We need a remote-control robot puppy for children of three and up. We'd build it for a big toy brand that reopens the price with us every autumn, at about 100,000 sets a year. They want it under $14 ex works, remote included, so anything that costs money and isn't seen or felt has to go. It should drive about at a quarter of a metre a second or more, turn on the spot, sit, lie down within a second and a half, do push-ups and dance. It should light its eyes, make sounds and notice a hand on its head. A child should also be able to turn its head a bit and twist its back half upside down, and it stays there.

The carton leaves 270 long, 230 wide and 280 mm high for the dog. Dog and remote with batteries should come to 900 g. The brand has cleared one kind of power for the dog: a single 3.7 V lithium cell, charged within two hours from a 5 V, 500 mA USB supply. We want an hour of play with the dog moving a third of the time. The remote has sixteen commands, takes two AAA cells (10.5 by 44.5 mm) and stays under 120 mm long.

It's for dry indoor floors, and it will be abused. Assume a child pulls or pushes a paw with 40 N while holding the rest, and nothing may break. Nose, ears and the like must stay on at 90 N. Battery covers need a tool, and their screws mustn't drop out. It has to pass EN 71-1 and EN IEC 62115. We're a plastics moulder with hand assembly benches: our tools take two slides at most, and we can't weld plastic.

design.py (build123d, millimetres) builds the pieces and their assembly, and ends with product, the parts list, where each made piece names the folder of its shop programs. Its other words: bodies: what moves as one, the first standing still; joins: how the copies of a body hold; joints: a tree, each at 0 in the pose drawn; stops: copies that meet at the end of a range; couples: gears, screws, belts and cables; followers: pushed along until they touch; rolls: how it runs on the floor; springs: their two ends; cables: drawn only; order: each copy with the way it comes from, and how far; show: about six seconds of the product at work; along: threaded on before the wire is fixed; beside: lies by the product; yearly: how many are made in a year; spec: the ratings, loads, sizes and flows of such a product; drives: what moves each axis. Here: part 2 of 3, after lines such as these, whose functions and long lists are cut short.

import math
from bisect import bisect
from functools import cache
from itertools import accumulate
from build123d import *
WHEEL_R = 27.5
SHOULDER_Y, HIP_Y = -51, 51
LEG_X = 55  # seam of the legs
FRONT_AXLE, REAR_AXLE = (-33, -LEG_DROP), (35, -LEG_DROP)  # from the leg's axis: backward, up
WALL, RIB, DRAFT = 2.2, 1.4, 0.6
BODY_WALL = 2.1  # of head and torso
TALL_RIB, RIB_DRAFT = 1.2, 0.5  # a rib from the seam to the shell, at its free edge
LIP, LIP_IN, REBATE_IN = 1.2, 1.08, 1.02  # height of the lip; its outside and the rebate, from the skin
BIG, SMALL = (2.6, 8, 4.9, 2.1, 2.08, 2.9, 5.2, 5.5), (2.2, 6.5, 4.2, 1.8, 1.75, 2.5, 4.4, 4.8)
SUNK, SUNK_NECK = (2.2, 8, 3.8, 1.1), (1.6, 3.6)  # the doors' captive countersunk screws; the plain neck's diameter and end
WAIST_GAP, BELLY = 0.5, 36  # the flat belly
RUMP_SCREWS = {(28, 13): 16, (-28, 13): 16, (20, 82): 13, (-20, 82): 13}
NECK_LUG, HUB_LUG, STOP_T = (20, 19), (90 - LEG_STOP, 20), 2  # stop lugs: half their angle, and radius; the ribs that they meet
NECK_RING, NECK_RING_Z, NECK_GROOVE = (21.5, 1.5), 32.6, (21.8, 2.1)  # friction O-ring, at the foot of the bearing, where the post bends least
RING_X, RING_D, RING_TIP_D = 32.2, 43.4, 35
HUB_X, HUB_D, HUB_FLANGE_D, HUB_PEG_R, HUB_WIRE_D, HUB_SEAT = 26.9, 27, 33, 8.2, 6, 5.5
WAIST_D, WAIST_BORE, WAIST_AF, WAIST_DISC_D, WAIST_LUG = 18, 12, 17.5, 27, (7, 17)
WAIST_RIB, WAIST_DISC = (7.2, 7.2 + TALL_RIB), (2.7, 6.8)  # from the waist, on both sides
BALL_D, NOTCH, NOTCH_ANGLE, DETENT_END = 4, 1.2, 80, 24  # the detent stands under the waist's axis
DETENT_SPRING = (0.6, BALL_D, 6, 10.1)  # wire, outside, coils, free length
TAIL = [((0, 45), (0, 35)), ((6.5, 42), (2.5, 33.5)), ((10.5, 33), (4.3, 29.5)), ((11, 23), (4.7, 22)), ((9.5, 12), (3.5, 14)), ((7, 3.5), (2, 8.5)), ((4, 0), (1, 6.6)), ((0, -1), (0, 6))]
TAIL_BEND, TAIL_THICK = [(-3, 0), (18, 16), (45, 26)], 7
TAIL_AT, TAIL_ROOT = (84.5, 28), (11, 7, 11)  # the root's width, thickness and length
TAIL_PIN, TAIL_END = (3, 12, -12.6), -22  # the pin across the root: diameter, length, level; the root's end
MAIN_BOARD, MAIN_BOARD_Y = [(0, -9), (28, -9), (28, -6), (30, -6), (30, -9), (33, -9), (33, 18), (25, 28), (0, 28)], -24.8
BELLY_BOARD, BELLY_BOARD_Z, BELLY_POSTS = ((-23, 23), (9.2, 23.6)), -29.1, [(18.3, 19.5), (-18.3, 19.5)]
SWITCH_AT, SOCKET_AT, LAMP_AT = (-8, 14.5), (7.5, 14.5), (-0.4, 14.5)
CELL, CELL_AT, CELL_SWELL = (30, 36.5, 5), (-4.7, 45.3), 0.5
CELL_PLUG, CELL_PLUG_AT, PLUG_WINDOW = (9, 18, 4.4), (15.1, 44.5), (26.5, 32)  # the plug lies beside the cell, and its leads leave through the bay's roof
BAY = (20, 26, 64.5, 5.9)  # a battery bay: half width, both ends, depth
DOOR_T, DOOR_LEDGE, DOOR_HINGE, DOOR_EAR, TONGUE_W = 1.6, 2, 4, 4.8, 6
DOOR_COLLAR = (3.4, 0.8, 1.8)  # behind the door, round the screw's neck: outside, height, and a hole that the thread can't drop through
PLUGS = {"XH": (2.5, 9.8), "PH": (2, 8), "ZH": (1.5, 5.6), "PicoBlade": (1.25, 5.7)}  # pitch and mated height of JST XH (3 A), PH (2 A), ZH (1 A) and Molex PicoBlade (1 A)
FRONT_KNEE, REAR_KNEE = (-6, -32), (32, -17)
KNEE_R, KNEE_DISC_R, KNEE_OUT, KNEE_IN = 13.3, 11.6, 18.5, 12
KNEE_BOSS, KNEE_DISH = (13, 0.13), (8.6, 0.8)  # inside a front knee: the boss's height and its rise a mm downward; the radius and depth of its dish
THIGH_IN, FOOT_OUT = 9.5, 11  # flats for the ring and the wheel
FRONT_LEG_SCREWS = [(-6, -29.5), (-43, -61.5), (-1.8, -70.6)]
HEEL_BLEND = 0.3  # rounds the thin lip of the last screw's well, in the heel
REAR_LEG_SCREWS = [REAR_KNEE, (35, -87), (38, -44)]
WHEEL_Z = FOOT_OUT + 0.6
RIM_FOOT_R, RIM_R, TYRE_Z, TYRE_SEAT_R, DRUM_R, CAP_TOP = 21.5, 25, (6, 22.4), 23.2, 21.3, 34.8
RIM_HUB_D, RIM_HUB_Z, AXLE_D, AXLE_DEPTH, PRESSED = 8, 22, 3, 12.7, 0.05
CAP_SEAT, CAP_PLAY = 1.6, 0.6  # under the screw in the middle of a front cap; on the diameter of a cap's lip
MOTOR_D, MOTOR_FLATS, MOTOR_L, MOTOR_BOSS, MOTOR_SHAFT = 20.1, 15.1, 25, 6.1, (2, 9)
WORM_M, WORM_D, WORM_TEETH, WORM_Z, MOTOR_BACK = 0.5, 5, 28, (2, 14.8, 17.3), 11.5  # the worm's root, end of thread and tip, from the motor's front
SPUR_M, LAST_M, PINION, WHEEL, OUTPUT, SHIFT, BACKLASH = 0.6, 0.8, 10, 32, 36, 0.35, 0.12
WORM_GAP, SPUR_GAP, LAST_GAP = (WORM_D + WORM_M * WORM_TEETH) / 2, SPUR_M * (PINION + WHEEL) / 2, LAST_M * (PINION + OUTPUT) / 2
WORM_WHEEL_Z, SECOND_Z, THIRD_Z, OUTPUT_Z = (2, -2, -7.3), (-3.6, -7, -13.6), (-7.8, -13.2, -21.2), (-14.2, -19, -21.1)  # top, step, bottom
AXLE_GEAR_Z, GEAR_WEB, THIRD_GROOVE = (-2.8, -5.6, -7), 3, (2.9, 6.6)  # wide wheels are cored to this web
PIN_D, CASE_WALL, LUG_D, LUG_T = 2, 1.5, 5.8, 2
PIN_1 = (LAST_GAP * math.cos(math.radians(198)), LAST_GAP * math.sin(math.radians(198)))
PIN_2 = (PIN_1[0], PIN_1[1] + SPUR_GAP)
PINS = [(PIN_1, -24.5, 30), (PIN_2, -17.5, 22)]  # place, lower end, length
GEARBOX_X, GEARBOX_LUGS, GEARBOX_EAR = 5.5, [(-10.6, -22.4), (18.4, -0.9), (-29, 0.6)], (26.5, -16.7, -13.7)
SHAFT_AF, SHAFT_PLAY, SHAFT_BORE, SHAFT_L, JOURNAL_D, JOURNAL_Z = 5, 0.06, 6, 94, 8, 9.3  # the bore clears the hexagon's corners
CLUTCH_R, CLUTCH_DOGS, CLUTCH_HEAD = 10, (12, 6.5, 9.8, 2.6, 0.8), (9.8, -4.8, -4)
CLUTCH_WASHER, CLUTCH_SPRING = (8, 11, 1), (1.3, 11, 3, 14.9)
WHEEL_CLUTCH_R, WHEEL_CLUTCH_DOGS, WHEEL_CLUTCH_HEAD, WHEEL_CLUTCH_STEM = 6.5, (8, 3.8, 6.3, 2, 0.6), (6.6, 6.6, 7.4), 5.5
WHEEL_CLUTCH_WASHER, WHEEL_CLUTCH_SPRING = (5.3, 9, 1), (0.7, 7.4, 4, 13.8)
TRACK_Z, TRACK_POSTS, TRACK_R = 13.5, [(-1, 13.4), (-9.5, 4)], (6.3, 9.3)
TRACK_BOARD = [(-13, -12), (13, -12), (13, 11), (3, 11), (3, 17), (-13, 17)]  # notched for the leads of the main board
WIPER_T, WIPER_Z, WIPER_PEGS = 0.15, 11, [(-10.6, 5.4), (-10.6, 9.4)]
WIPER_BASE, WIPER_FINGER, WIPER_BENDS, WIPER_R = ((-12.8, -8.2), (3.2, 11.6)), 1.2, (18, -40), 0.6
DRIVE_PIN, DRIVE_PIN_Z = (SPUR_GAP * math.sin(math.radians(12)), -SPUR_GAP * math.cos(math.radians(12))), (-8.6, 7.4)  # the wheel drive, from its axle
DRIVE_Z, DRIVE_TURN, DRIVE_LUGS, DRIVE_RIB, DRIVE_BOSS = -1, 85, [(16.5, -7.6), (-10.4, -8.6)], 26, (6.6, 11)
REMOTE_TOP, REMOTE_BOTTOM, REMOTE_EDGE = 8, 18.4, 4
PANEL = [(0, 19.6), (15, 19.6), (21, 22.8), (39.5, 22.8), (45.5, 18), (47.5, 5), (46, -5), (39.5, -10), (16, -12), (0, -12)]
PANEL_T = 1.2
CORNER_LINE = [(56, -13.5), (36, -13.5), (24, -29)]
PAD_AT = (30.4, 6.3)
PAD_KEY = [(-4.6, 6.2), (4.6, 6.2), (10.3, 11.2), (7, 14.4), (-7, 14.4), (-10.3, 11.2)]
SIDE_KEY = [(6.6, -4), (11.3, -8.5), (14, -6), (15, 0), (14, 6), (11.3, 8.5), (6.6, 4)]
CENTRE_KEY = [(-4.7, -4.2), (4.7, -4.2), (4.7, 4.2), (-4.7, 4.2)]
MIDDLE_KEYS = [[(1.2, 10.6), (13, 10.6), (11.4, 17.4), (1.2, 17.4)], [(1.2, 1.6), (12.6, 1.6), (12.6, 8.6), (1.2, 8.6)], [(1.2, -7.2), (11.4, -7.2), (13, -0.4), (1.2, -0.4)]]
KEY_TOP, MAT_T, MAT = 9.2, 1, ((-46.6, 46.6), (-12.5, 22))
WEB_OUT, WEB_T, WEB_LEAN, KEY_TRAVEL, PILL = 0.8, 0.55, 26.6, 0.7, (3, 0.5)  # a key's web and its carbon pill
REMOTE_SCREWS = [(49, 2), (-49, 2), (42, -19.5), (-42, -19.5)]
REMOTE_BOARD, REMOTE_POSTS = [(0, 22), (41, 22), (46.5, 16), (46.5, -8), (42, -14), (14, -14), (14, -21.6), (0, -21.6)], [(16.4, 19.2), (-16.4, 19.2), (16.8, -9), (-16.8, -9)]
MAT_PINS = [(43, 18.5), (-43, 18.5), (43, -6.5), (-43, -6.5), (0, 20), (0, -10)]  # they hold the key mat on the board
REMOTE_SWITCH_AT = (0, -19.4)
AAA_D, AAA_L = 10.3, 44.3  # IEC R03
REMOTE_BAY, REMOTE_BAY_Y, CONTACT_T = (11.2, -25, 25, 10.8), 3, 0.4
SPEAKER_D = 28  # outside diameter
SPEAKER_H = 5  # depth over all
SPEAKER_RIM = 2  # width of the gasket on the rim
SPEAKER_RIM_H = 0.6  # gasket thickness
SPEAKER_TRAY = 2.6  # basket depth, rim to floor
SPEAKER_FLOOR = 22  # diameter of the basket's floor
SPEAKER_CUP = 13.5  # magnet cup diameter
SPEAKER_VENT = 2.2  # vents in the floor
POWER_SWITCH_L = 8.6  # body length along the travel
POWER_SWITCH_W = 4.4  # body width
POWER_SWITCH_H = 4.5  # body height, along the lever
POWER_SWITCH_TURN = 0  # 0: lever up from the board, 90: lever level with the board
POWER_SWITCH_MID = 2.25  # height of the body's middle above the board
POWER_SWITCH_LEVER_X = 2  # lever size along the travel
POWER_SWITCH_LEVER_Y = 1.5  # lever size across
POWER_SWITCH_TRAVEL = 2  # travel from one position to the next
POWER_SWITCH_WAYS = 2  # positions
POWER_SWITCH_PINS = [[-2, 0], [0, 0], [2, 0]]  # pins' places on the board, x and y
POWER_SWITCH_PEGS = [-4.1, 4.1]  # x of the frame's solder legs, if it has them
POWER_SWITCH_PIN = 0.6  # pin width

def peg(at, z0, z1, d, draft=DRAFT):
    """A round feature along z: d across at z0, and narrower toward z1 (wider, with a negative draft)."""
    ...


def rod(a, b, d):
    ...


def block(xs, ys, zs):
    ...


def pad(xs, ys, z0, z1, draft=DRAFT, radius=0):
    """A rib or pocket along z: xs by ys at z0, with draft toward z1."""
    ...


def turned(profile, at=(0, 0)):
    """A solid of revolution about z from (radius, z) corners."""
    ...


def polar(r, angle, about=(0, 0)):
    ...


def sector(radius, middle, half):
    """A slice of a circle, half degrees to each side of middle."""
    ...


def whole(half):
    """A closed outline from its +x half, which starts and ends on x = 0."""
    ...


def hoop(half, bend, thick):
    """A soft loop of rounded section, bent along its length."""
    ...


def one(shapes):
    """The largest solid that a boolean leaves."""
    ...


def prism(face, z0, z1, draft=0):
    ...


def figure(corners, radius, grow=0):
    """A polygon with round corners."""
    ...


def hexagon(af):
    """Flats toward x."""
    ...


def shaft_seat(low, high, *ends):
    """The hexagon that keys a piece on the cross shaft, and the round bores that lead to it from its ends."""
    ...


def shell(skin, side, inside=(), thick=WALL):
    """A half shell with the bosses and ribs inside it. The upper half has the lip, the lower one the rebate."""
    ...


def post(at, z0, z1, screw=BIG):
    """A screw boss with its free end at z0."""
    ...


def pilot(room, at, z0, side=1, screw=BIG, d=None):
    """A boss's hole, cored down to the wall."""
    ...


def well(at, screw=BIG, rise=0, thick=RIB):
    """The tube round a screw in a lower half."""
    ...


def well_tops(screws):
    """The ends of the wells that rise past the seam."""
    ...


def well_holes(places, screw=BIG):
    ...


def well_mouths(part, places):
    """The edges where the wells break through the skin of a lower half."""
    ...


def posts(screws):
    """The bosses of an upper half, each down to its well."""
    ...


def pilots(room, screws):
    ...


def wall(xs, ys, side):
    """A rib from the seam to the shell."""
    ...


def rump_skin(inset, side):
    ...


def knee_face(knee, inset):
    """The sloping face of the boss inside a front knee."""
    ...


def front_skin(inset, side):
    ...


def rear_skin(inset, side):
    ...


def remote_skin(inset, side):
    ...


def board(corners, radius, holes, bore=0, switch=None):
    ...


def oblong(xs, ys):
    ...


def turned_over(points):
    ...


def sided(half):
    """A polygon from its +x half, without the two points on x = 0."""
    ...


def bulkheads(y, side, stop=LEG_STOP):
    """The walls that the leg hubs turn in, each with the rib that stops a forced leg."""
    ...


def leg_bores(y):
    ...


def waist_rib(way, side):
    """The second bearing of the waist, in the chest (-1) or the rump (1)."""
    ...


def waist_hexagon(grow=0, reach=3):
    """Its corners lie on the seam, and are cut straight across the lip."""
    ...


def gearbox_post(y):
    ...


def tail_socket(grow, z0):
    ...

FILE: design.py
def make_rump_top():
    foot = TAIL_AT[1] - TAIL_ROOT[2]
    with BuildPart() as rump:
        add(shell(rump_skin, 1, [*posts(RUMP_SCREWS), *bulkheads(HIP_Y, 1), waist_rib(1, 1), tail_socket(RIB, foot)], BODY_WALL))
        add([*leg_bores(HIP_Y), waist_hexagon(), tail_socket(0, foot - 0.5), *pilots(rump_skin(BODY_WALL, 1), RUMP_SCREWS)], mode=Mode.SUBTRACT)
    return rump.part


def door_plan(bay, grow=0):
    half, near, far, _ = bay
    edge = half + DOOR_LEDGE + grow
    corners = [(edge, near - DOOR_HINGE - grow), (edge, far + DOOR_LEDGE + grow), (7 + grow, far + DOOR_LEDGE + grow), (3.5 + grow, far + DOOR_EAR + 3.8 + grow)]
    return figure([*corners, *((-x, y) for x, y in corners[::-1])], 1.5)


def bay_walls(bay):
    """A battery bay that opens toward -z, from the outside of its shell: what stands inside the shell."""
    half, near, far, deep = bay
    top = DOOR_T + deep + CASE_WALL
    walls = pad((-half - CASE_WALL, half + CASE_WALL), (near - CASE_WALL, far + CASE_WALL), top, 0.5, -DRAFT, 1.5)
    return [prism(door_plan(bay, 1.5), 0.5, DOOR_T + 1.5), walls, post((0, far + DOOR_EAR), SUNK[1] - 0.3, 0.5, SMALL)]


def tongue_window(bay, grow=0):
    near = bay[1] - DOOR_HINGE
    return block((-TONGUE_W / 2 - 0.3 - grow, TONGUE_W / 2 + 0.3 + grow), (near - 3 - grow, bay[1] + 1.5 + grow), (WALL - grow, 20))


def bay_cuts(bay):
    half, near, far, deep = bay
    mouth = block((-TONGUE_W / 2 - 0.3, TONGUE_W / 2 + 0.3), (near - DOOR_HINGE - 0.15, near + 1), (1, 3))
    screw = [peg((0, far + DOOR_EAR), 1, 20, SMALL[4], 0), peg((0, far + DOOR_EAR), 1, DOOR_T + DOOR_COLLAR[1] + 0.1, DOOR_COLLAR[0] + 0.4, 0)]
    return [prism(door_plan(bay, 0.15), -1, DOOR_T), pad((-half, half), (near, far), DOOR_T + deep, 1, -DRAFT, 0.5), tongue_window(bay), mouth, *screw]


def door(bay):
    near, screw = bay[1] - DOOR_HINGE, (0, bay[2] + DOOR_EAR)
    with BuildPart() as part:
        extrude(door_plan(bay), DOOR_T, dir=(0, 0, 1))
        with BuildSketch(Plane.YZ):  # the tongue hooks behind the shell
            Polygon((near + 0.1, 1), (near + 1.6, 1), (near + 1.6, WALL + 1.4), (near - 2.2, WALL + 1.4), (near - 2.2, WALL + 0.4), (near + 0.1, WALL + 0.1), align=None)
        extrude(amount=TONGUE_W / 2, both=True)
        collar, high, hole = DOOR_COLLAR  # the screw cuts its way through once, and then hangs in the door by its neck
        add(peg(screw, DOOR_T, DOOR_T + high, collar, 0))
        add(turned([(0, 0), (SUNK[2] / 2 + 0.1, 0), (hole / 2, (SUNK[2] - hole) / 2 + 0.1), (hole / 2, DOOR_T + high), (0, DOOR_T + high)], screw), mode=Mode.SUBTRACT)
    return part.part


def make_rump_bottom():
    belly, mount = Pos(0, 0, -BELLY), gearbox_post(HIP_Y)
    inside = [*(well(at, BIG, rise) for at, rise in RUMP_SCREWS.items()), post(mount, GEARBOX_EAR[1], -50), *(post(at, BELLY_BOARD_Z, -50, SMALL) for at in BELLY_POSTS)]
    with BuildPart() as rump:
        add(shell(rump_skin, -1, [*inside, *bulkheads(HIP_Y, -1), waist_rib(1, -1), *(belly * b for b in bay_walls(BAY))], BODY_WALL))
        add(well_tops(RUMP_SCREWS))
        add([*leg_bores(HIP_Y), waist_hexagon(), *well_holes(RUMP_SCREWS), pilot(rump_skin(BODY_WALL, -1), mount, GEARBOX_EAR[1], -1)], mode=Mode.SUBTRACT)
        add([*(belly * c for c in bay_cuts(BAY)), *(peg(at, BELLY_BOARD_Z + 0.5, 1 - BELLY, SMALL[4]) for at in BELLY_POSTS)], mode=Mode.SUBTRACT)
        (x, y), (wide, long, _), roof = CELL_PLUG_AT, CELL_PLUG, DOOR_T + BAY[3] - BELLY
        add([pad((x - 3, x + 3), (y + s * (long / 2 + 0.3), y + s * (long / 2 + 1.3)), roof + 0.5, roof - 1.2) for s in (1, -1)])  # ribs at the ends of the cell's plug
        add(block((x - wide / 2 - 0.2, x + wide / 2 + 0.2), PLUG_WINDOW, (roof - 0.5, roof + CASE_WALL + 0.5)), mode=Mode.SUBTRACT)
        with BuildSketch(Plane.XY.offset(-BELLY)):  # switch, micro USB socket and charging lamp
            with Locations(SWITCH_AT):
                RectangleRounded(5.4, 2.8, 0.5)
            with Locations(SOCKET_AT):
                RectangleRounded(9, 4.4, 1)
            with Locations(LAMP_AT):
                Circle(1)
        extrude(amount=WALL + 0.5, mode=Mode.SUBTRACT)
    return rump.part


def make_battery_door():
    """Two ribs keep the cell's plug up under the roof of the bay"""
    (x, y), (_, long, high) = CELL_PLUG_AT, CELL_PLUG
    with BuildPart() as part:
        add(door(BAY))
        add([pad((x + s * 3 - 0.5, x + s * 3 + 0.5), (y - long / 3, y + long / 3), DOOR_T - 0.1, DOOR_T + BAY[3] - high - 0.5) for s in (1, -1)])
    return part.part


def make_tail():
    w, t, long = TAIL_ROOT
    with BuildPart() as tail:
        add(hoop(TAIL, TAIL_BEND, TAIL_THICK))
        with BuildSketch():  # the root, whose barbs and cross pin catch under the socket
            Polygon(*whole([(0, 2.5), (w / 2 - 0.4, 2.5), (w / 2 - 0.1, -long - 0.1), (w / 2 + 0.8, -long - 0.1), (w / 2 + 0.8, -long - 1), (w / 2 - 1, TAIL_END), (0, TAIL_END)]), align=None)
            with Locations((0, TAIL_PIN[2])):
                Circle(TAIL_PIN[0] / 2 - 0.2, mode=Mode.SUBTRACT)
        extrude(amount=t / 2 - 0.45, both=True)
    return tail.part


def make_waist_spigot():
    """Along z, which points to the tail"""
    (near, far), end, r = WAIST_DISC, WAIST_RIB[1] + 0.3, WAIST_D / 2 - 1
    with BuildPart() as spigot:
        add(peg((0, 0), -end, 0, WAIST_D, 0))
        extrude(hexagon(WAIST_AF), end, dir=(0, 0, 1))  # keyed in the rump
        add([turned([(0, s * near), (r, s * near), (d / 2, s * (near + 0.25)), (d / 2, s * (far - 0.25)), (r, s * far), (0, s * far)]) for s, d in ((-1, WAIST_DISC_D), (1, WAIST_DISC_D - 2))])
        add(block((-WAIST_LUG[0] / 2, WAIST_LUG[0] / 2), (-WAIST_LUG[1], -WAIST_D / 2), (-far + 0.3, -near - 0.3)))  # stop lug
        with BuildSketch(Plane.XY.offset(-near)):  # V notches of the detent, which holds 0.35 N m
            with PolarLocations(BALL_R - (BALL_D / 2 + 0.02) / math.sin(math.radians(NOTCH_ANGLE / 2)), 2):
                Polygon((0, 0), polar(BALL_D, -NOTCH_ANGLE / 2), polar(BALL_D, NOTCH_ANGLE / 2), align=None)
        extrude(amount=near - far, mode=Mode.SUBTRACT)
        add(peg((0, 0), end + 0.1, -end - 0.1, WAIST_BORE + 0.4), mode=Mode.SUBTRACT)
    return spigot.part


BALL_R = WAIST_DISC_D / 2 - NOTCH + BALL_D / 2  # the ball's centre, from the waist's axis
DETENT_FITTED = DETENT_END - 0.05 - BALL_R - 1.4


def tube(bore, outside, long):
    with BuildPart() as part:
        Cylinder(outside / 2, long, align=(Align.CENTER, Align.CENTER, Align.MIN))
        Hole(bore / 2)
    return part.part


def coil(spring, fitted):
    """The room that a spring takes."""
    wire, outside, *_ = spring
    return tube(outside - 2 * wire, outside, fitted)


def make_detent_spring():
    return coil(DETENT_SPRING, DETENT_FITTED)


def make_ball():
    with BuildPart() as ball:
        Sphere(BALL_D / 2)
    return ball.part


def make_neck_ring():
    with BuildPart() as ring:
        Torus(sum(NECK_RING) / 2, NECK_RING[1] / 2)
    return ring.part


def make_main_board():
    return board(sided(MAIN_BOARD), 0.6, [])


def make_belly_board():
    """Its parts face the floor: turned over about y."""
    return board(oblong(*BELLY_BOARD), 1.5, BELLY_POSTS, switch=(-SWITCH_AT[0], SWITCH_AT[1]))


# ================================================================ legs
HUB_PEGS, HUB_WIRE, HUB_TUBE_D = [(0, HUB_PEG_R), (0, -HUB_PEG_R)], (HUB_PEG_R, 0), 9.6
HUB_DOWEL, HUB_DOWEL_D = (-HUB_PEG_R, 0), 5  # it drives the leg, with the two screws
THIGH_X = LEG_X - THIGH_IN


def make_leg_hub():
    """Along z, from its flange with the stop lug. Its hexagon is 20 long, with draft outside its seat, and bears 5 N m, about what the shaft does"""
    floor, seat, end = THIGH_X - WALL - HUB_X, THIGH_X - HUB_X, SHAFT_L / 2 - HUB_X + 0.3
    with BuildPart() as hub:
        add([peg((0, 0), 0, WALL, HUB_FLANGE_D, 0), prism(sector(HUB_LUG[1], 180, HUB_LUG[0]), 0, WALL), peg((0, 0), WALL, floor, HUB_D)])
        chamfer(hub.edges().group_by(Axis.Z)[-1], 0.4)
        add(peg((0, 0), 0, floor - WALL, HUB_D - 2 * WALL + 0.4), mode=Mode.SUBTRACT)
        add([peg((0, 0), floor - 1, 0, HUB_TUBE_D + 0.2), peg((0, 0), floor, end + 1.6, HUB_TUBE_D), peg(HUB_DOWEL, floor, seat + WALL, HUB_DOWEL_D)])
        chamfer([e for e in hub.edges() if e.center().Z > seat + 1 and e.geom_type == GeomType.CIRCLE], 0.4)
        add([solid for at in HUB_PEGS for solid in (peg(at, floor, seat - 0.05, BIG[6], 0), peg(at, floor - 1, floor - 4.5, BIG[6] - 0.4, 0))])
        add([*shaft_seat(end - HUB_SEAT, end), prism(hexagon(SHAFT_AF + SHAFT_PLAY), end - HUB_SEAT, 0, -RIB_DRAFT), peg(HUB_WIRE, 1, seat, HUB_WIRE_D, 0), *(peg(at, 1, seat, BIG[4], 0) for at in HUB_PEGS)], mode=Mode.SUBTRACT)
        add([turned([(0, 0), (SHAFT_BORE / 2 + 0.5, 0), (SHAFT_AF / 2, 1), (0, 1)]), peg(HUB_DOWEL, floor - WALL, seat + 0.7, 2)], mode=Mode.SUBTRACT)
    return hub.part


def make_ring():
    top, r, tip = THIGH_X - RING_X, RING_D / 2, RING_TIP_D / 2
    with BuildPart() as ring:
        with BuildSketch(Plane.XZ):
            Polygon((r, 0), (r - 0.15, top - 4.5), (tip, top), (0, top), (0, top - WALL), (tip - 0.7, top - WALL), (r - 1.8, top - 5.4), (r - 1.7, 0), align=None)
        revolve(axis=Axis.Z)
        add([peg(at, 0, top, d + 0.2, 0) for at, d in (((0, 0), HUB_TUBE_D), (HUB_DOWEL, HUB_DOWEL_D), (HUB_WIRE, HUB_WIRE_D - 0.2), *((p, BIG[6]) for p in HUB_PEGS))], mode=Mode.SUBTRACT)
    return ring.part


DRIVE = Pos(*FRONT_AXLE, DRIVE_Z) * Rot(0, 0, DRIVE_TURN)  # the wheel drive in a front leg
CASE_HALF = MOTOR_FLATS / 2 + 0.1 + CASE_WALL


def drive_cradle(side):
    """The rib across the shin, and its notch for the wheel drive."""
    y, half = DRIVE_PIN[1] - WORM_GAP, MOTOR_D / 2 + CASE_WALL + 0.25
    rib = Pos(*FRONT_AXLE) * Rot(0, 0, DRIVE_TURN) * wall((DRIVE_RIB - RIB / 2, DRIVE_RIB + RIB / 2), (-48, y + half + 4), side)
    return rib - DRIVE * block((0, 40), (y - half, y + half), (-CASE_HALF - 0.1, CASE_HALF + 0.1))


def knee_disc(knee):
    return turned([(KNEE_DISC_R - 2.4, KNEE_OUT + 1), (KNEE_DISC_R - 2.4, KNEE_OUT - 0.5), (KNEE_DISC_R - 1.3, KNEE_OUT - 0.5), (KNEE_DISC_R - 1.3, KNEE_OUT + 1)], knee)


def knee_dish():
    radius, deep = KNEE_DISH
    return knee_face(FRONT_KNEE, 0).location * turned([(0, -deep), (radius - deep, -deep), (radius + 1, 1), (0, 1)])


def hub_holes():
    return [peg(at, -THIGH_IN - 1, -LIP, d, 0) for at, d in (((0, 0), HUB_TUBE_D + 0.1), (HUB_DOWEL, HUB_DOWEL_D + 0.1), (HUB_WIRE, HUB_WIRE_D), *((p, BIG[5]) for p in HUB_PEGS))]


@cache
def make_front_outer_left():
    with BuildPart() as leg:
        add(shell(front_skin, 1, [*(post(at, -2, 30) for at in FRONT_LEG_SCREWS), drive_cradle(1), peg(FRONT_AXLE, DRIVE_Z + CASE_HALF + 0.1, 12, DRIVE_BOSS[0] + 3.4, 0)]))
        add([knee_disc(FRONT_KNEE), peg(FRONT_AXLE, 0, 20, DRIVE_BOSS[0] + 0.2, 0), *(pilot(front_skin(WALL, 1), at, -LIP) for at in FRONT_LEG_SCREWS)], mode=Mode.SUBTRACT)
    return leg.part


@cache
def make_front_inner_left():
    seat = DRIVE_Z - CASE_HALF - 0.1
    with BuildPart() as leg:
        socket = peg(FRONT_AXLE, seat, -30, DRIVE_BOSS[0] + 3, -DRAFT) - peg(FRONT_AXLE, 0, -31, DRIVE_BOSS[0] + 0.2, 0)
        add(shell(front_skin, -1, [*(well(at, thick=TALL_RIB - 0.1) for at in FRONT_LEG_SCREWS), drive_cradle(-1), socket]))
        add([*well_holes(FRONT_LEG_SCREWS), *hub_holes(), knee_dish()], mode=Mode.SUBTRACT)
        fillet(well_mouths(leg.part, FRONT_LEG_SCREWS[-1:]), HEEL_BLEND)
    return leg.part


@cache
def make_rear_outer_left():
    with BuildPart() as leg:
        add(shell(rear_skin, 1, [*(post(at, -2, 40) for at in REAR_LEG_SCREWS), peg(REAR_AXLE, -2, 12, AXLE_D + 3.6, -DRAFT)]))
        add([knee_disc(REAR_KNEE), peg(REAR_AXLE, FOOT_OUT + 0.5, -3, AXLE_D + 0.16, -DRAFT), *(pilot(rear_skin(WALL, 1), at, -LIP) for at in REAR_LEG_SCREWS)], mode=Mode.SUBTRACT)
    return leg.part


@cache
def make_rear_inner_left():
    with BuildPart() as leg:
        add(shell(rear_skin, -1, [well(at) for at in REAR_LEG_SCREWS]))
        add([*well_holes(REAR_LEG_SCREWS), *hub_holes()], mode=Mode.SUBTRACT)
    return leg.part


def mirrored(left):
    with BuildPart() as right:
        add(left)
        mirror(about=Plane.XY, mode=Mode.REPLACE)
    return right.part


def make_front_outer_right():
    return mirrored(make_front_outer_left())


def make_front_inner_right():
    return mirrored(make_front_inner_left())


def make_rear_outer_right():
    return mirrored(make_rear_outer_left())


def make_rear_inner_right():
    return mirrored(make_rear_inner_left())


# ================================================================ wheels, along z from the rim's inner face
def make_rim():
    (low, high), hub = TYRE_Z, RIM_HUB_D / 2
    with BuildPart() as rim:
        with BuildSketch(Plane.XZ):
            with BuildLine():
                RadiusArc((RIM_FOOT_R, 0), (RIM_R, low - 1), -14)
                Polyline((RIM_R, low - 1), (RIM_R, low), (TYRE_SEAT_R, low), (TYRE_SEAT_R - 0.2, high - 0.5), (TYRE_SEAT_R - 0.5, high - 0.05), (DRUM_R, high - 0.05), (DRUM_R - 0.2, low - 1), (RIM_FOOT_R - 1.5, WALL),
                         (hub, WALL), (hub - 0.6, RIM_HUB_Z), (0, RIM_HUB_Z), (0, 0), (RIM_FOOT_R, 0))
            make_face()
        revolve(axis=Axis.Z)
        add([peg((0, 0), 0, AXLE_DEPTH + 0.6, AXLE_D - PRESSED, 0), turned([(0, 0), (2, 0), (1.65, 0.4), (1.55, 3.6), (1.3, 4), (0, 4)])], mode=Mode.SUBTRACT)
        add(peg((0, 0), RIM_HUB_Z, AXLE_DEPTH + 2.1, SMALL[4]), mode=Mode.SUBTRACT)  # for the screw of a front cap
    return rim.part


def tyre_ring(play):
    """play: on the radius of the rim's seat."""
    low, high = TYRE_Z
    with BuildPart() as tyre:
        with BuildSketch(Plane.XZ):
            with BuildLine():
                ThreePointArc((RIM_R, low), (WHEEL_R, (low + high) / 2), (RIM_R, high))
                Polyline((RIM_R, high), (TYRE_SEAT_R - 0.2 + play, high), (TYRE_SEAT_R + play, low), (RIM_R, low))
            make_face()
        revolve(axis=Axis.Z)
    return tyre.part


def make_tyre():
    """Soft, and stretched over a front rim."""
    return tyre_ring(-0.35)


def make_rear_tyre():
    """Hard, so that it slips sideways when the front wheels turn the dog"""
    return tyre_ring(0.08)


@cache
def make_wheel_cap():
    foot, rise = TYRE_Z[1], CAP_TOP - TYRE_Z[1] - 0.9
    ball, lip = ((RIM_R - 0.3) ** 2 + rise**2) / (2 * rise), DRUM_R - CAP_PLAY / 2
    inside = CAP_TOP - ball + math.sqrt((ball - WALL) ** 2 - (lip - RIB) ** 2)
    with BuildPart() as part:
        with BuildSketch(Plane.XZ):
            with BuildLine():
                RadiusArc((RIM_R - 0.3, foot + 0.9), (0, CAP_TOP), -ball)
                RadiusArc((lip - RIB, inside), (0, CAP_TOP - WALL), WALL - ball)
                Line((0, CAP_TOP), (0, CAP_TOP - WALL))
                Polyline((RIM_R - 0.3, foot + 0.9), (RIM_R - 0.27, foot), (lip, foot), (lip, foot - 2), (lip - 0.4, foot - 2.5), (lip - RIB + 0.1, foot - 2.5), (lip - RIB, inside))
            make_face()
        revolve(axis=Axis.Z)
    return part.part


def make_front_cap():
    """The same dome with a well in its middle, for the screw that holds it on the rim."""
    foot = RIM_HUB_Z + 0.05
    with BuildPart() as cap:
        add([make_wheel_cap(), peg((0, 0), foot, CAP_TOP - 1, SMALL[7] + 2 * TALL_RIB, -DRAFT)])
        add([peg((0, 0), foot + CAP_SEAT, CAP_TOP + 1, SMALL[7], -DRAFT), peg((0, 0), foot, CAP_TOP, SMALL[5], 0)], mode=Mode.SUBTRACT)
    return cap.part


AXLE_END = WHEEL_Z + AXLE_DEPTH  # both axles lie along the leg's z
FRONT_AXLE_START, REAR_AXLE_HEAD = DRIVE_Z - DRIVE_BOSS[1], (5.6, -LIP - 0.25, 1.5)


def axle_profile(front):
    """Radius and height; knurled where the clutch and the rim are pressed on"""
    r, (head, under, thick) = AXLE_D / 2, REAR_AXLE_HEAD
    start = [(0, FRONT_AXLE_START), (r - 0.3, FRONT_AXLE_START), (r, FRONT_AXLE_START + 0.5)] if front else [(0, under - thick), (head / 2 - 0.3, under - thick), (head / 2, under - thick + 0.3), (head / 2, under), (r, under)]
    return [*start, (r, AXLE_END - 0.5), (r - 0.3, AXLE_END), (0, AXLE_END)]


def axle(front):
    with BuildPart() as part:
        with BuildSketch(Plane.XZ):
            Polygon(*axle_profile(front), align=None)
        revolve(axis=Axis.Z)
    return part.part


def make_front_axle():
    return axle(True)


def make_rear_axle():
    return axle(False)


# ================================================================ gearing
def teeth(module, count, shift=0, backlash=0):
    """Involute teeth of 20 degrees, the first along x. Spur teeth have fully round roots."""
    pitch, angle = module * count / 2, math.radians(20)
    base, root, tip = pitch * math.cos(angle), pitch + module * (shift - 1.25), pitch + module * (shift + (0.9 if count == PINION else 1))
    roll = lambda a: math.tan(a) - a
    half = lambda r: math.degrees((math.pi / 2 + 2 * shift * math.tan(angle)) / count - backlash / 2 / pitch + roll(angle) - roll(math.acos(min(base / r, 1))))
    low = max(base, root) if base > root + 0.1 else root
    flank, edges = [low, (2 * low + tip) / 3 + 0.1 * module, tip], []
    for k in range(count):
        a, b = 360 * k / count, 360 * (k + 1) / count
        up, down = ([polar(r, a + s * half(r)) for r in flank] for s in (-1, 1))
        ends = down[0], polar(low, b - half(low))
        gap = Edge.make_three_point_arc(ends[0], polar(root, (a + b) / 2), ends[1]) if low > root else Edge.make_line(*ends)
        edges += [Edge.make_three_point_arc(*up), Edge.make_line(up[2], down[2]), Edge.make_three_point_arc(*down[::-1]), gap]
    return Face(Wire(edges))


def cluster(wheel, pinion_module, levels, top, cored=None):
    """A wheel with its pinion below it and its hub above, running on a pin. cored: the radii of a groove in the wheel's upper face."""
    high, step, low = levels
    with BuildPart() as gear:
        add([prism(wheel, step, high), prism(teeth(pinion_module, PINION, SHIFT), low, step), peg((0, 0), high, top, 5.2)])
        add(peg((0, 0), low, top, PIN_D + 0.15, 0), mode=Mode.SUBTRACT)
        if cored:
            add(turned([(cored[0], high), (cored[0] + 0.3, step + GEAR_WEB), (cored[1] - 0.3, step + GEAR_WEB), (cored[1], high)]), mode=Mode.SUBTRACT)
    return gear.part


def make_worm_wheel():
    return cluster(teeth(WORM_M, WORM_TEETH, 0, 0.2 * WORM_M), SPUR_M, WORM_WHEEL_Z, WORM_WHEEL_Z[0] + 0.4)


def make_second_gear():
    return cluster(teeth(SPUR_M, WHEEL, -SHIFT, BACKLASH), SPUR_M, SECOND_Z, -0.3)


def make_third_gear():
    return cluster(teeth(SPUR_M, WHEEL, -SHIFT, BACKLASH), LAST_M, THIRD_Z, WORM_WHEEL_Z[2] - 0.15, THIRD_GROOVE)


def dogs(sizes, foot, grow=0):
    """A clutch's radial teeth, with flanks of 45 degrees."""
    count, inner, outer, wide, high = sizes
    half, high = wide / 2 + grow, high + 5 * grow
    section = Face(Wire.make_polygon([(inner - 6 * grow, s * (half - z), foot + z) for s, z in ((-1, 0), (1, 0), (1, high), (-1, high))]))
    return [Rot(0, 0, 360 * k / count) * Solid.extrude(section, (outer - inner + 10 * grow, 0, 0)) for k in range(count)]


def make_axle_gear():
    """It turns freely on the stem of the wheel's clutch."""
    top, web, low = AXLE_GEAR_Z
    with BuildPart() as gear:
        add(prism(teeth(SPUR_M, WHEEL, -SHIFT, BACKLASH), low, top))
        add([peg((0, 0), low, web, 2 * WHEEL_CLUTCH_R + 0.4, 0), *dogs(WHEEL_CLUTCH_DOGS, web - 0.1, 0.03)], mode=Mode.SUBTRACT)
        Hole(WHEEL_CLUTCH_STEM / 2 + 0.07, 50)
    return gear.part


def make_output_gear():
    """At the clutch's slip, 0.7 N m, its roots bend with 25 MPa."""
    top, web, low = OUTPUT_Z
    with BuildPart() as gear:
        add(prism(teeth(LAST_M, OUTPUT, -SHIFT, BACKLASH + 0.03), low, top))
        add([peg((0, 0), low, web, 2 * CLUTCH_R + 0.4, 0), peg((0, 0), top, web + GEAR_WEB, 2 * CLUTCH_R + 0.4, 0), *dogs(CLUTCH_DOGS, web - 0.1, 0.03)], mode=Mode.SUBTRACT)
        Hole(JOURNAL_D / 2 + 0.2, 50)
    return gear.part


def stem_end(head, stem, bore, staked):
    """A stem's head over its washer, or the length that is staked into it."""
    d, under, top = head
    return peg((0, 0), under, top if staked else under + (top - under) * (d**2 - bore**2) / (stem**2 - bore**2), d if staked else stem - 0.01, 0)


def clutch(staked):
    """The spring holds the output gear on the dogs with 49 N. At 0.6 to 0.7 N m the gear lifts and slips."""
    _, web, low = OUTPUT_Z
    with BuildPart() as part:
        add([peg((0, 0), low - 3.3, low, JOURNAL_D, 0), peg((0, 0), low, web - 0.1, 2 * CLUTCH_R, 0), peg((0, 0), web - 0.1, CLUTCH_HEAD[1], JOURNAL_D + 0.2), *dogs(CLUTCH_DOGS, web - 0.1)])
        add(stem_end(CLUTCH_HEAD, JOURNAL_D - 0.1, SHAFT_BORE + 0.15, staked))
        add(shaft_seat(low - 3.3, low + 8, 2), mode=Mode.SUBTRACT)
    return part.part


def make_clutch():
    return clutch(True)


def wheel_clutch(staked):
    """Pressed on the front axle. The spring holds the axle gear on the dogs with 11 N: a wheel that is twisted slips at 0.07 to 0.09 N m, and the teeth bend with 17 MPa."""
    web, end, stem = AXLE_GEAR_Z[1] - 0.1, WHEEL_CLUTCH_HEAD[2], WHEEL_CLUTCH_STEM
    with BuildPart() as part:
        add([peg((0, 0), -end, web, WHEEL_CLUTCH_HEAD[0], 0), peg((0, 0), 0.3 - end, web, 2 * WHEEL_CLUTCH_R, 0), peg((0, 0), web, WHEEL_CLUTCH_HEAD[1], stem), *dogs(WHEEL_CLUTCH_DOGS, web)])
        add(stem_end(WHEEL_CLUTCH_HEAD, stem - 0.26, AXLE_D + 0.2, staked))
        add([peg((0, 0), -end, 0, AXLE_D - PRESSED, 0), peg((0, 0), 0, 20, AXLE_D + 0.1, -DRAFT), turned([(0, -end), (1.9, -end), (1.3, 0.6 - end), (0, 0.6 - end)])], mode=Mode.SUBTRACT)
    return part.part


def make_wheel_clutch():
    return wheel_clutch(True)


CLUTCH_SEAT = OUTPUT_Z[1] + GEAR_WEB
CLUTCH_FITTED, WHEEL_CLUTCH_FITTED = CLUTCH_HEAD[1] - CLUTCH_WASHER[2] - CLUTCH_SEAT, WHEEL_CLUTCH_HEAD[1] - WHEEL_CLUTCH_WASHER[2] - AXLE_GEAR_Z[0]


def make_clutch_spring():
    return coil(CLUTCH_SPRING, CLUTCH_FITTED)


def make_wheel_clutch_spring():
    return coil(WHEEL_CLUTCH_SPRING, WHEEL_CLUTCH_FITTED)


WORM_LEAD = math.pi * WORM_M


def make_worm():
    """Right-handed, one start; along the motor's axis from its front."""
    start, end, tip = WORM_Z
    r, slope = WORM_D / 2, math.tan(math.radians(20))
    section = [(r + h, 0, s * (WORM_LEAD / 4 + h * slope)) for h, s in ((-1.2 * WORM_M, -1), (1.2 * WORM_M, -1), (1.2 * WORM_M, 1), (-1.2 * WORM_M, 1))]
    groove = Solid.sweep(Face(Wire.make_polygon(section)), Wire([Edge.make_helix(WORM_LEAD, WORM_LEAD, r)]), is_frenet=True)
    with BuildPart() as worm:
        add(Rot(0, 0, 45) * turned([(0, start), (r, start), (r + WORM_M, start + WORM_M), (r + WORM_M, end - WORM_M), (r, end), (1.5, end), (1.5, tip), (0, tip)]))
        for k in range(4, 10):
            add(Pos(0, 0, k * WORM_LEAD) * groove, mode=Mode.SUBTRACT)
        add(peg((0, 0), start, MOTOR_SHAFT[1] + 0.3, MOTOR_SHAFT[0] - 0.06, 0), mode=Mode.SUBTRACT)
    return worm.part


def motor_place(pin):
    """The motor lies along x under the worm wheel on that pin, with its shaft toward -x."""
    return Plane((pin[0] + MOTOR_BACK, pin[1] - WORM_GAP, 0), x_dir=(0, 1, 0), z_dir=(-1, 0, 0)).location


def case_body(pin, pockets, side, grow):
    """The room in one half of a gear case, or with grow its outside. A pocket: place, radius, depth below, depth above."""
    x, y = pin[0] + MOTOR_BACK, pin[1] - WORM_GAP
    r, deep = MOTOR_D / 2 + 0.1 + grow, MOTOR_FLATS / 2 + 0.1 + grow
    motor = pad((x - 0.15 - grow, x + MOTOR_L + 0.2 + grow), (y - r - 1, y + r + 1), 0, side * deep) & rod((x - 5, y, 0), (x + 35, y, 0), 2 * r)
    worm = pad((x - WORM_Z[1] - 0.2 - grow, x - CASE_WALL - 0.15 + 2 * grow), (y - 3.3 - grow, y + 3.3 + grow), 0, side * (3.5 + grow), DRAFT, 0.3 + grow)
    return [one(motor), worm, *(peg(at, 0, side * (depths[side > 0] + grow), 2 * (radius + grow)) for at, radius, *depths in pockets if depths[side > 0] + grow)]


def case_notches(pin, grow=0):
    """For the motor's bosses and tags, and the worm's tip."""
    x, y = pin[0] + MOTOR_BACK, pin[1] - WORM_GAP
    rear = x + MOTOR_L + CASE_WALL + 0.25 + 3 * grow
    notches = [rod((x - 2, y, 0), (x + 1, y, 0), MOTOR_BOSS + 0.1), rod((x + 20, y, 0), (rear, y, 0), MOTOR_BOSS + 0.2 + grow), rod((x - 10, y, 0), (x - WORM_Z[1] - 2 - 3 * grow, y, 0), 3.2 + grow)]
    return notches + [block((x + 20, rear), (y + s * 5.4 - s * grow, y + s * 7.9 + s * grow), (-1.4 - grow, 1.4 + grow)) for s in (1, -1)] + [rod((x - WORM_Z[1] - 1, y, 0), (x - WORM_Z[2] - 0.3, y, 0), 3.2)]

def case(pin, pockets, lugs, side, bosses):
    with BuildPart(mode=Mode.PRIVATE) as part:
        add([*case_body(pin, pockets, side, CASE_WALL), *bosses, *(peg(at, 0, LUG_T if side > 0 else -6.5, LUG_D) for at in lugs)])
        add([*case_body(pin, pockets, side, 0), *case_notches(pin)], mode=Mode.SUBTRACT)
        add([peg(at, 0, side * 7, SMALL[5] if side > 0 else SMALL[4]) for at in lugs], mode=Mode.SUBTRACT)
    return part.part


POSTURE_POCKETS = [((0, 0), 15.6, 21.35, 0), (PIN_1, 10.7, 13.6, 0), (PIN_1, 8.1, 0, 2.7), (PIN_1, 5.8, 21.45, 0), (PIN_2, 10.7, 13.9, 0)]
DRIVE_POCKETS = [((0, 0), 10.6, 7.65, 0), ((0, 0), 5, 0, 7.65), (DRIVE_PIN, 8.1, 7.65, 2.7)]


def posture_case(side):
    (u, low, high), rear = GEARBOX_EAR, PIN_1[0] + MOTOR_BACK + MOTOR_L + CASE_WALL + 0.1
    ear = pad((rear - 0.5, u + 4), (low, high), 0, side * (CASE_HALF - 0.1)) - case_notches(PIN_1)[1]  # as wide as the case: 8 MPa at the clutch's slip
    if side > 0:
        bosses = [peg((0, 0), 0, JOURNAL_Z, JOURNAL_D + 3.4), *(peg(at, 0, z + long + 1.2, 5) for at, z, long in PINS), *(peg(at, 0, TRACK_Z, SMALL[6] + 0.3) for at in TRACK_POSTS)]
        holes = [peg(at, TRACK_Z, TRACK_Z - 8, SMALL[4]) for at in TRACK_POSTS] + [peg(at, 0, z + long + 0.1, PIN_D + 0.04, 0) for at, z, long in PINS]
    else:
        bosses = [peg((0, 0), -10, OUTPUT_Z[2] - 3.2, JOURNAL_D + 3.4), *(peg(at, -10, z - 1.1, 5) for at, z, _ in PINS)]
        holes = [peg(at, 0, z, PIN_D + 0.04, 0) for at, z, _ in PINS]
    with BuildPart() as part:
        add([case(PIN_1, POSTURE_POCKETS, GEARBOX_LUGS, side, bosses), ear])
        add([*holes, peg((0, 0), JOURNAL_Z if side > 0 else OUTPUT_Z[2] - 3.2, 0, JOURNAL_D + 0.18, -DRAFT), rod((u, low - 1, 0), (u, high + 1, 0), BIG[5])], mode=Mode.SUBTRACT)
    return part.part


def make_gearbox_case():
    return posture_case(-1)


def make_gearbox_lid():
    return posture_case(1)


def drive_corner(side):
    """The corner over the motor's end cap is left open, where the shin narrows."""
    x, y = DRIVE_PIN[0] + MOTOR_BACK + MOTOR_L, DRIVE_PIN[1] - WORM_GAP
    return pad((x - 4.5, x + 8), (y + 5.2, y + 18), -side * 0.1, side * 14, -DRAFT)


def drive_case(side):
    bosses = [peg((0, 0), 0, side * DRIVE_BOSS[1], DRIVE_BOSS[0] + 0.2), peg(DRIVE_PIN, 0, DRIVE_PIN_Z[side > 0] + side * 1.1, 5)]
    with BuildPart() as part:
        add(case(DRIVE_PIN, DRIVE_POCKETS, DRIVE_LUGS, side, bosses))
        add([drive_corner(side), peg((0, 0), -20, 20, AXLE_D + 0.15, 0), peg(DRIVE_PIN, 0, DRIVE_PIN_Z[side > 0] + side * 0.05, PIN_D + 0.04, 0)], mode=Mode.SUBTRACT)
    return part.part


def make_drive_case():
    return drive_case(-1)


def make_drive_lid():
    return drive_case(1)


def make_cross_shaft():
    with BuildPart() as shaft:
        extrude(hexagon(SHAFT_AF), SHAFT_L / 2, both=True)
    return shaft.part


def wiper_arm(staked):
    """Its hub is shut in between the gearbox lid and the track board."""
    (far, near), (inner, outer) = ([-v for v in span] for span in WIPER_BASE)
    foot, over = JOURNAL_Z + 0.1, WIPER_Z + WIPER_T
    with BuildPart() as arm:
        add(prism(figure([(1, 2.5), (-1.5, -3), (near - 0.5, outer - 0.3), (far + 0.3, outer - 0.3), (far + 0.3, inner + 0.3)], 1), foot, WIPER_Z))
        add([peg((0, 0), foot, TRACK_Z - 0.1, JOURNAL_D + 2), peg((0, 0), foot, foot - 4, JOURNAL_D + 0.02)])
        for at in ((-x, -y) for x, y in WIPER_PEGS):
            add([peg(at, WIPER_Z, over, 1.5, 0), peg(at, over, over + 0.5, 2.4, 0)] if staked else peg(at, WIPER_Z, over + 0.5 * (2.4 / 1.5) ** 2, 1.5, 0))
        add(shaft_seat(foot - 4, TRACK_Z), mode=Mode.SUBTRACT)
    return arm.part


def make_wiper_arm():
    return wiper_arm(True)


def wiper_legs():
    """Straight lengths of a finger: to its first bend, to its contact, and beyond."""
    a, b = math.radians(WIPER_BENDS[0]), WIPER_R + WIPER_T
    reach = TRACK_Z - WIPER_Z
    return 0.6, (reach - WIPER_T - (WIPER_R + b) * (1 - math.cos(a)) - WIPER_T * (1 - math.cos(a))) / math.sin(a), 1.2


def make_wiper():
    """Two fingers bridge the common track and the segments."""
    (x0, x1), (y0, y1) = WIPER_BASE
    legs = wiper_legs()
    with BuildPart() as wiper:
        with BuildSketch():
            add(figure(oblong((x0, x1), (y0, y1)), 0.5))
            with Locations(*WIPER_PEGS):
                Circle(0.8, mode=Mode.SUBTRACT)
        extrude(amount=WIPER_T)
        for r in TRACK_R:
            with BuildSketch(Plane.XZ.offset(-r)):
                with BuildLine():
                    sides = []
                    for z in (0, WIPER_T):
                        at, heading = Vector(x1, z), 0
                        for long, bend in zip(legs, (*WIPER_BENDS, 0)):
                            edge = PolarLine(at, long, heading)
                            if bend:
                                edge = JernArc(edge @ 1, edge % 1, WIPER_R + WIPER_T * ((bend > 0) == (z == 0)), bend)
                            at, heading = edge @ 1, heading + bend
                        sides.append(at)
                    Line(*sides)
                    Line((x1, 0), (x1, WIPER_T))
                make_face()
            extrude(amount=WIPER_FINGER / 2, both=True)
    return wiper.part


def make_track_board():
    """Its tracks face the gearbox."""
    return board(turned_over(TRACK_BOARD), 2, turned_over(TRACK_POSTS), JOURNAL_D + 0.6)


# ================================================================ remote
def keys():
    """The sixteen keys' outlines."""
    cross = [CENTRE_KEY, PAD_KEY, [(x, -y) for x, y in PAD_KEY], SIDE_KEY, [(-x, y) for x, y in SIDE_KEY]]
    half = [*([(PAD_AT[0] + x, PAD_AT[1] + y) for x, y in key] for key in cross), *MIDDLE_KEYS]
    return [[(s * x, y) for x, y in key] for s in (1, -1) for key in half]


def key_middles():
    return [tuple(round(sum(p[k] for p in key) / len(key), 1) for k in (0, 1)) for key in keys()]


def switch_notch(grow=0, reach=32):
    return block((-2.8 - grow, 2.8 + grow), (-reach, REMOTE_SWITCH_AT[1]), (-LIP - 0.1, 3.4 + grow))


REMOTE_BACK = Pos(0, REMOTE_BAY_Y, -REMOTE_BOTTOM) * Rot(0, 0, 90)  # the battery bay
CELL_X, CELL_Z = REMOTE_BAY[0] / 2 - 0.2, DOOR_T + REMOTE_BAY[3] - AAA_D / 2 - 0.2
CONTACT_W, CONTACT_H, TAB_W = 9, 9.4, 2.4


def make_remote_top():
    room = remote_skin(WALL, 1)
    with BuildPart() as top:
        inside = [*(post(at, -2, 10, SMALL) for at in REMOTE_SCREWS), *(post(at, 0, 10, SMALL) for at in REMOTE_POSTS), *(peg(at, MAT_T, 10, 2, -DRAFT) for at in MAT_PINS)]
        add(shell(remote_skin, 1, inside))
        add([prism(figure(sided(PANEL), 4, 0.1), REMOTE_TOP - PANEL_T, 12), switch_notch()], mode=Mode.SUBTRACT)
        add([prism(figure(key, 1, 0.3), REMOTE_TOP - WALL - 0.5, 12) for key in keys()], mode=Mode.SUBTRACT)
        add([*(pilot(room, at, -LIP, 1, SMALL) for at in REMOTE_SCREWS), *(pilot(room, at, 0, 1, SMALL) for at in REMOTE_POSTS)], mode=Mode.SUBTRACT)
        for s in (1, -1):  # the lines round the two grips
            line = [(s * x, y) for x, y in CORNER_LINE]
            groove = Face(Wire.make_polygon([*line, *((x + s * dx, y - dy) for (x, y), (dx, dy) in zip(line[::-1], ((1, 0), (0.4, 0.8), (0, 0.8))))]))
            add(prism(groove, REMOTE_TOP - 0.4, 12), mode=Mode.SUBTRACT)
    return top.part


def contact_slots():
    _, near, far, _ = REMOTE_BAY
    return [block((x - TAB_W / 2 + 0.02, x + TAB_W / 2 - 0.02), (y, y + way * (CONTACT_T + 0.4)), (5, 20)) for x in (CELL_X, -CELL_X) for y, way in ((near, 1), (far, -1))]


def make_remote_bottom():
    with BuildPart() as bottom:
        add(shell(remote_skin, -1, [*(well(at, SMALL) for at in REMOTE_SCREWS), *(REMOTE_BACK * b for b in bay_walls(REMOTE_BAY))]))
        add([*well_holes(REMOTE_SCREWS, SMALL), *(REMOTE_BACK * c for c in bay_cuts(REMOTE_BAY)), *(REMOTE_BACK * c for c in contact_slots())], mode=Mode.SUBTRACT)
    return bottom.part


def make_remote_door():
    return door(REMOTE_BAY)


def make_key_panel():
    with BuildPart() as panel:
        with BuildSketch():
            add(figure(sided(PANEL), 4))
            add([figure(key, 1, 0.3) for key in keys()], mode=Mode.SUBTRACT)
        extrude(amount=PANEL_T - 0.1)
    return panel.part


def make_key_mat():
    """Each key stands on a sloping web, which folds until the pill on its stem touches the board."""
    slope = math.tan(math.radians(WEB_LEAN))
    shoulder, inside = MAT_T + WEB_OUT / slope, WEB_OUT + MAT_T * slope - WEB_T / math.cos(math.radians(WEB_LEAN))
    with BuildPart() as mat:
        with BuildSketch():
            add(figure(oblong(*MAT), 5))
            with Locations(*REMOTE_POSTS):
                Circle(SMALL[6] / 2 + 0.15, mode=Mode.SUBTRACT)
        extrude(amount=MAT_T)
        add([prism(figure(key, 1, WEB_OUT), MAT_T, shoulder, WEB_LEAN) for key in keys()])
        add([prism(figure(key, 1, -0.03), shoulder, KEY_TOP, DRAFT) for key in keys()])
        add([prism(figure(key, 1, inside), 0, shoulder - 0.3, WEB_LEAN) for key in keys()], mode=Mode.SUBTRACT)
        add([prism(figure(key, 1.2, -0.8), 0, KEY_TOP - 4.5) for key in keys()], mode=Mode.SUBTRACT)
        add([peg(at, KEY_TOP - 4, KEY_TRAVEL + PILL[1], PILL[0] + 0.4) for at in key_middles()])
    return mat.part


def make_key_pill():
    with BuildPart() as pill:
        Cylinder(PILL[0] / 2, PILL[1], align=(Align.CENTER, Align.CENTER, Align.MIN))
    return pill.part


def make_remote_board():
    return board(sided(REMOTE_BOARD), 1, REMOTE_POSTS, switch=REMOTE_SWITCH_AT)


def contact(spring):
    """A plate on y = 0 with its solder tab upward, and a coil or a button toward +y."""
    reach = REMOTE_BAY[2] - REMOTE_BAY[1] - AAA_L - CONTACT_T - 0.6 if spring else CONTACT_T + 0.6
    with BuildPart() as part:
        add([block((-CONTACT_W / 2, CONTACT_W / 2), (0, CONTACT_T), (-CONTACT_H / 2, CONTACT_H / 2)), block((-TAB_W / 2, TAB_W / 2), (0, CONTACT_T), (0, CONTACT_H / 2 + 3.6))])
        with BuildSketch(Plane.YZ):  # the barb that catches over the bay's roof
            roof = DOOR_T + REMOTE_BAY[3] + CASE_WALL - CELL_Z + 0.05
            Polygon((0.1, roof), (CONTACT_T + 0.75, roof), (CONTACT_T, roof + 1.3), (0.1, roof + 1.3), align=None)
        extrude(amount=TAB_W / 4, both=True)
        with BuildSketch():
            Polygon(*([(3.5, 0.2), (2.2, reach), (1.6, reach), (2.9, 0.2)] if spring else [(0, 0.2), (2.5, 0.2), (2, reach), (0, reach)]), align=None)
        revolve(axis=Axis.Y)
    return part.part


def make_minus_contact():
    return contact(True)


def make_plus_contact():
    return contact(False)


# ================================================================ bought parts
def tapping(screw):
    d, long, head, high = screw[:4]
    with BuildPart() as part:
        with BuildSketch(Plane.XZ):
            Polygon((0, -long), (0.1 * d, -long), (d / 2, 0.8 * d - long), (d / 2, 0), (head / 2, 0), (head / 2, 0.55 * high), (head / 3, high), (0, high), align=None)
        revolve(axis=Axis.Z)
        with BuildSketch(Plane.XY.offset(high)):
            Rectangle(d, 0.5)
            Rectangle(0.5, d)
        extrude(amount=-0.5 * high, mode=Mode.SUBTRACT)
    return part.part


def make_door_screw():
    (d, long, head, high), (neck, end) = SUNK, SUNK_NECK
    with BuildPart() as part:
        with BuildSketch(Plane.XZ):
            Polygon((0, -long), (0.3 * d, -long), (d / 2, 0.3 * d - long), (d / 2, -end), (neck / 2, -end), (neck / 2, (neck - head) / 2 - 0.1), (head / 2, -0.1), (head / 2, 0), (0, 0), align=None)
        revolve(axis=Axis.Z)
        with BuildSketch():
            Rectangle(1.9, 0.5)
            Rectangle(0.5, 1.9)
        extrude(amount=-0.7 * high, mode=Mode.SUBTRACT)
    return part.part


def dowel(long, d=PIN_D):
    with BuildPart() as part:
        Cylinder(d / 2, long, align=(Align.CENTER, Align.CENTER, Align.MIN))
        chamfer(part.edges().filter_by(GeomType.CIRCLE), d / 10)
    return part.part


def make_motor():
    with BuildPart() as motor:
        for inset, top, long in ((0, 0, MOTOR_L - 5), (1, 5 - MOTOR_L, 5)):  # can and end cap
            with BuildSketch(Plane.XY.offset(top)):
                Circle((MOTOR_D - inset) / 2)
                Rectangle(MOTOR_D + 1, MOTOR_FLATS - inset, mode=Mode.INTERSECT)
            extrude(amount=-long)
        fillet(motor.faces().sort_by(Axis.Z)[-1].edges(), 0.9)
        add([peg((0, 0), 0, 1.6, MOTOR_BOSS, 0), peg((0, 0), -MOTOR_L, -MOTOR_L - 1.5, MOTOR_BOSS, 0), *(block((x - 0.2, x + 0.2), (-1, 1), (-MOTOR_L, -MOTOR_L - 3)) for x in (-6.6, 6.6))])
        add(peg((0, 0), -2.6, 2, MOTOR_SHAFT[0] + 0.04, 0), mode=Mode.SUBTRACT)
    return motor.part


def make_motor_shaft():
    with BuildPart() as shaft:
        add(peg((0, 0), -2.5, MOTOR_SHAFT[1], MOTOR_SHAFT[0], 0))
        chamfer(shaft.edges().group_by(Axis.Z)[-1], 0.2)
    return shaft.part


def make_cell():
    with BuildPart() as cell:
        Box(*CELL, align=(Align.CENTER, Align.CENTER, Align.MIN))
        fillet(cell.edges().filter_by(Axis.Y), 1.2)
    return cell.part


def make_cell_plug():
    """Plug and socket, mated, with the ways of the three leads."""
    with BuildPart() as plug:
        Box(*CELL_PLUG)
        with Locations(*(Plane.XZ.location * Pos(PLUGS["XH"][0] * k, 0) for k in (-1, 0, 1))):
            Cylinder(0.85, CELL_PLUG[1], mode=Mode.SUBTRACT)
    return plug.part


def make_cell_pad():
    with BuildPart() as foam:
        Box(CELL[0] - 6, CELL[1] - 10, BAY[3] - CELL[2] - CELL_SWELL, align=(Align.CENTER, Align.CENTER, Align.MIN))
    return foam.part


def make_aaa_cell():
    r = AAA_D / 2
    with BuildPart() as cell:
        with BuildSketch(Plane.XZ):
            Polygon((0, 0), (r - 0.4, 0), (r, 0.5), (r, 42.6), (r - 0.4, 43.1), (1.85, 43.1), (1.85, AAA_L), (0, AAA_L), align=None)
        revolve(axis=Axis.Z)
    return cell.part


def make_speaker_basket():
    a, b, g = SPEAKER_D / 2 - SPEAKER_RIM - 0.8, SPEAKER_FLOOR / 2, -SPEAKER_RIM_H
    with BuildPart() as basket:
        with BuildSketch(Plane.XZ):  # 0.5 mm sheet, pressed to a tray with a flat rim
            with BuildLine():
                Polyline((0, -SPEAKER_TRAY), (b, -SPEAKER_TRAY), (a, g), (SPEAKER_D / 2, g), (SPEAKER_D / 2, g - 0.5), (a + 0.5, g - 0.5), (b + 0.4, -SPEAKER_TRAY - 0.5), (0, -SPEAKER_TRAY - 0.5), close=True)
            make_face()
        revolve(axis=Axis.Z)
        with PolarLocations((SPEAKER_CUP + SPEAKER_FLOOR) / 4, 6):
            Cylinder(SPEAKER_VENT / 2, 100, mode=Mode.SUBTRACT)
        with Locations((0, 0, -SPEAKER_H)):
            Cylinder(SPEAKER_CUP / 2, SPEAKER_H - SPEAKER_TRAY, align=(Align.CENTER, Align.CENTER, Align.MIN))  # the magnet in its cup
        fillet(basket.edges().group_by(Axis.Z)[0], 0.5)
    return basket.part


def make_speaker_cone():
    a, g, c = SPEAKER_D / 2 - SPEAKER_RIM, -SPEAKER_RIM_H, SPEAKER_CUP * 0.36
    roll, low = 0.07 * SPEAKER_D, -SPEAKER_TRAY + 0.6
    with BuildPart() as cone:
        with BuildSketch(Plane.XZ):  # rim, roll, cone and dome: one curve drawn twice, 0.25 mm apart
            with BuildLine():
                for up in (0, 0.25):
                    Line((a - 0.02, g + up), (a - 0.8, g + up))
                    ThreePointArc((a - 0.8, g + up), (a - 0.8 - roll / 2, g + up + 0.1 * roll), (a - 0.8 - roll, g + up))
                    Line((a - 0.8 - roll, g + up), (c, low + up))
                    ThreePointArc((c, low + up), (c / 2, low + up + 0.19 * c), (0, low + up + 0.25 * c))
                Line((a - 0.02, g), (a - 0.02, g + 0.25))
                Line((0, low + 0.25 * c), (0, low + 0.25 * c + 0.25))
            make_face()
        revolve(axis=Axis.Z)
    return cone.part


def make_speaker_gasket():
    with BuildPart() as gasket:
        Cylinder(SPEAKER_D / 2, SPEAKER_RIM_H, align=(Align.CENTER, Align.CENTER, Align.MAX))
        Cylinder(SPEAKER_D / 2 - SPEAKER_RIM, SPEAKER_RIM_H, align=(Align.CENTER, Align.CENTER, Align.MAX), mode=Mode.SUBTRACT)
    return gasket.part


def make_speaker_terminals():
    wide = (SPEAKER_FLOOR - SPEAKER_CUP) / 2 - 0.6
    with BuildPart() as terminals:
        with Locations((0, -(SPEAKER_FLOOR + SPEAKER_CUP) / 4, -SPEAKER_TRAY - 0.5)):
            Box(SPEAKER_CUP * 0.38, wide, 0.6, align=(Align.CENTER, Align.CENTER, Align.MAX))
        with Locations((-SPEAKER_CUP * 0.1, -(SPEAKER_FLOOR + SPEAKER_CUP) / 4, -SPEAKER_TRAY - 1.1), (SPEAKER_CUP * 0.1, -(SPEAKER_FLOOR + SPEAKER_CUP) / 4, -SPEAKER_TRAY - 1.1)):
            Cylinder(min(wide, SPEAKER_CUP * 0.2) * 0.4, 0.2, align=(Align.CENTER, Align.CENTER, Align.MAX))  # solder
    return terminals.part


def make_power_switch_body():
    run = POWER_SWITCH_TRAVEL * (POWER_SWITCH_WAYS - 1)
    with BuildPart() as body:
        with Locations(Location((0, 0, POWER_SWITCH_MID), (POWER_SWITCH_TURN, 0, 0))):
            Box(POWER_SWITCH_L - 0.4, POWER_SWITCH_W - 0.4, POWER_SWITCH_H)  # base
            with Locations((0, 0, 0.4)):
                Box(POWER_SWITCH_L, POWER_SWITCH_W, POWER_SWITCH_H - 0.8)  # steel frame folded round it
            with Locations((0, 0, POWER_SWITCH_H / 2)):
                Box(POWER_SWITCH_LEVER_X + run + 0.2, POWER_SWITCH_LEVER_Y + 0.2, 2, mode=Mode.SUBTRACT)
        with Locations(*[(x, y, -1.2) for x, y in POWER_SWITCH_PINS]):
            Box(POWER_SWITCH_PIN, 0.4, 4)
        for x in POWER_SWITCH_PEGS:
            with Locations((x, 0, -1)):
                Box(0.3, 1.1, 4)
    return body.part
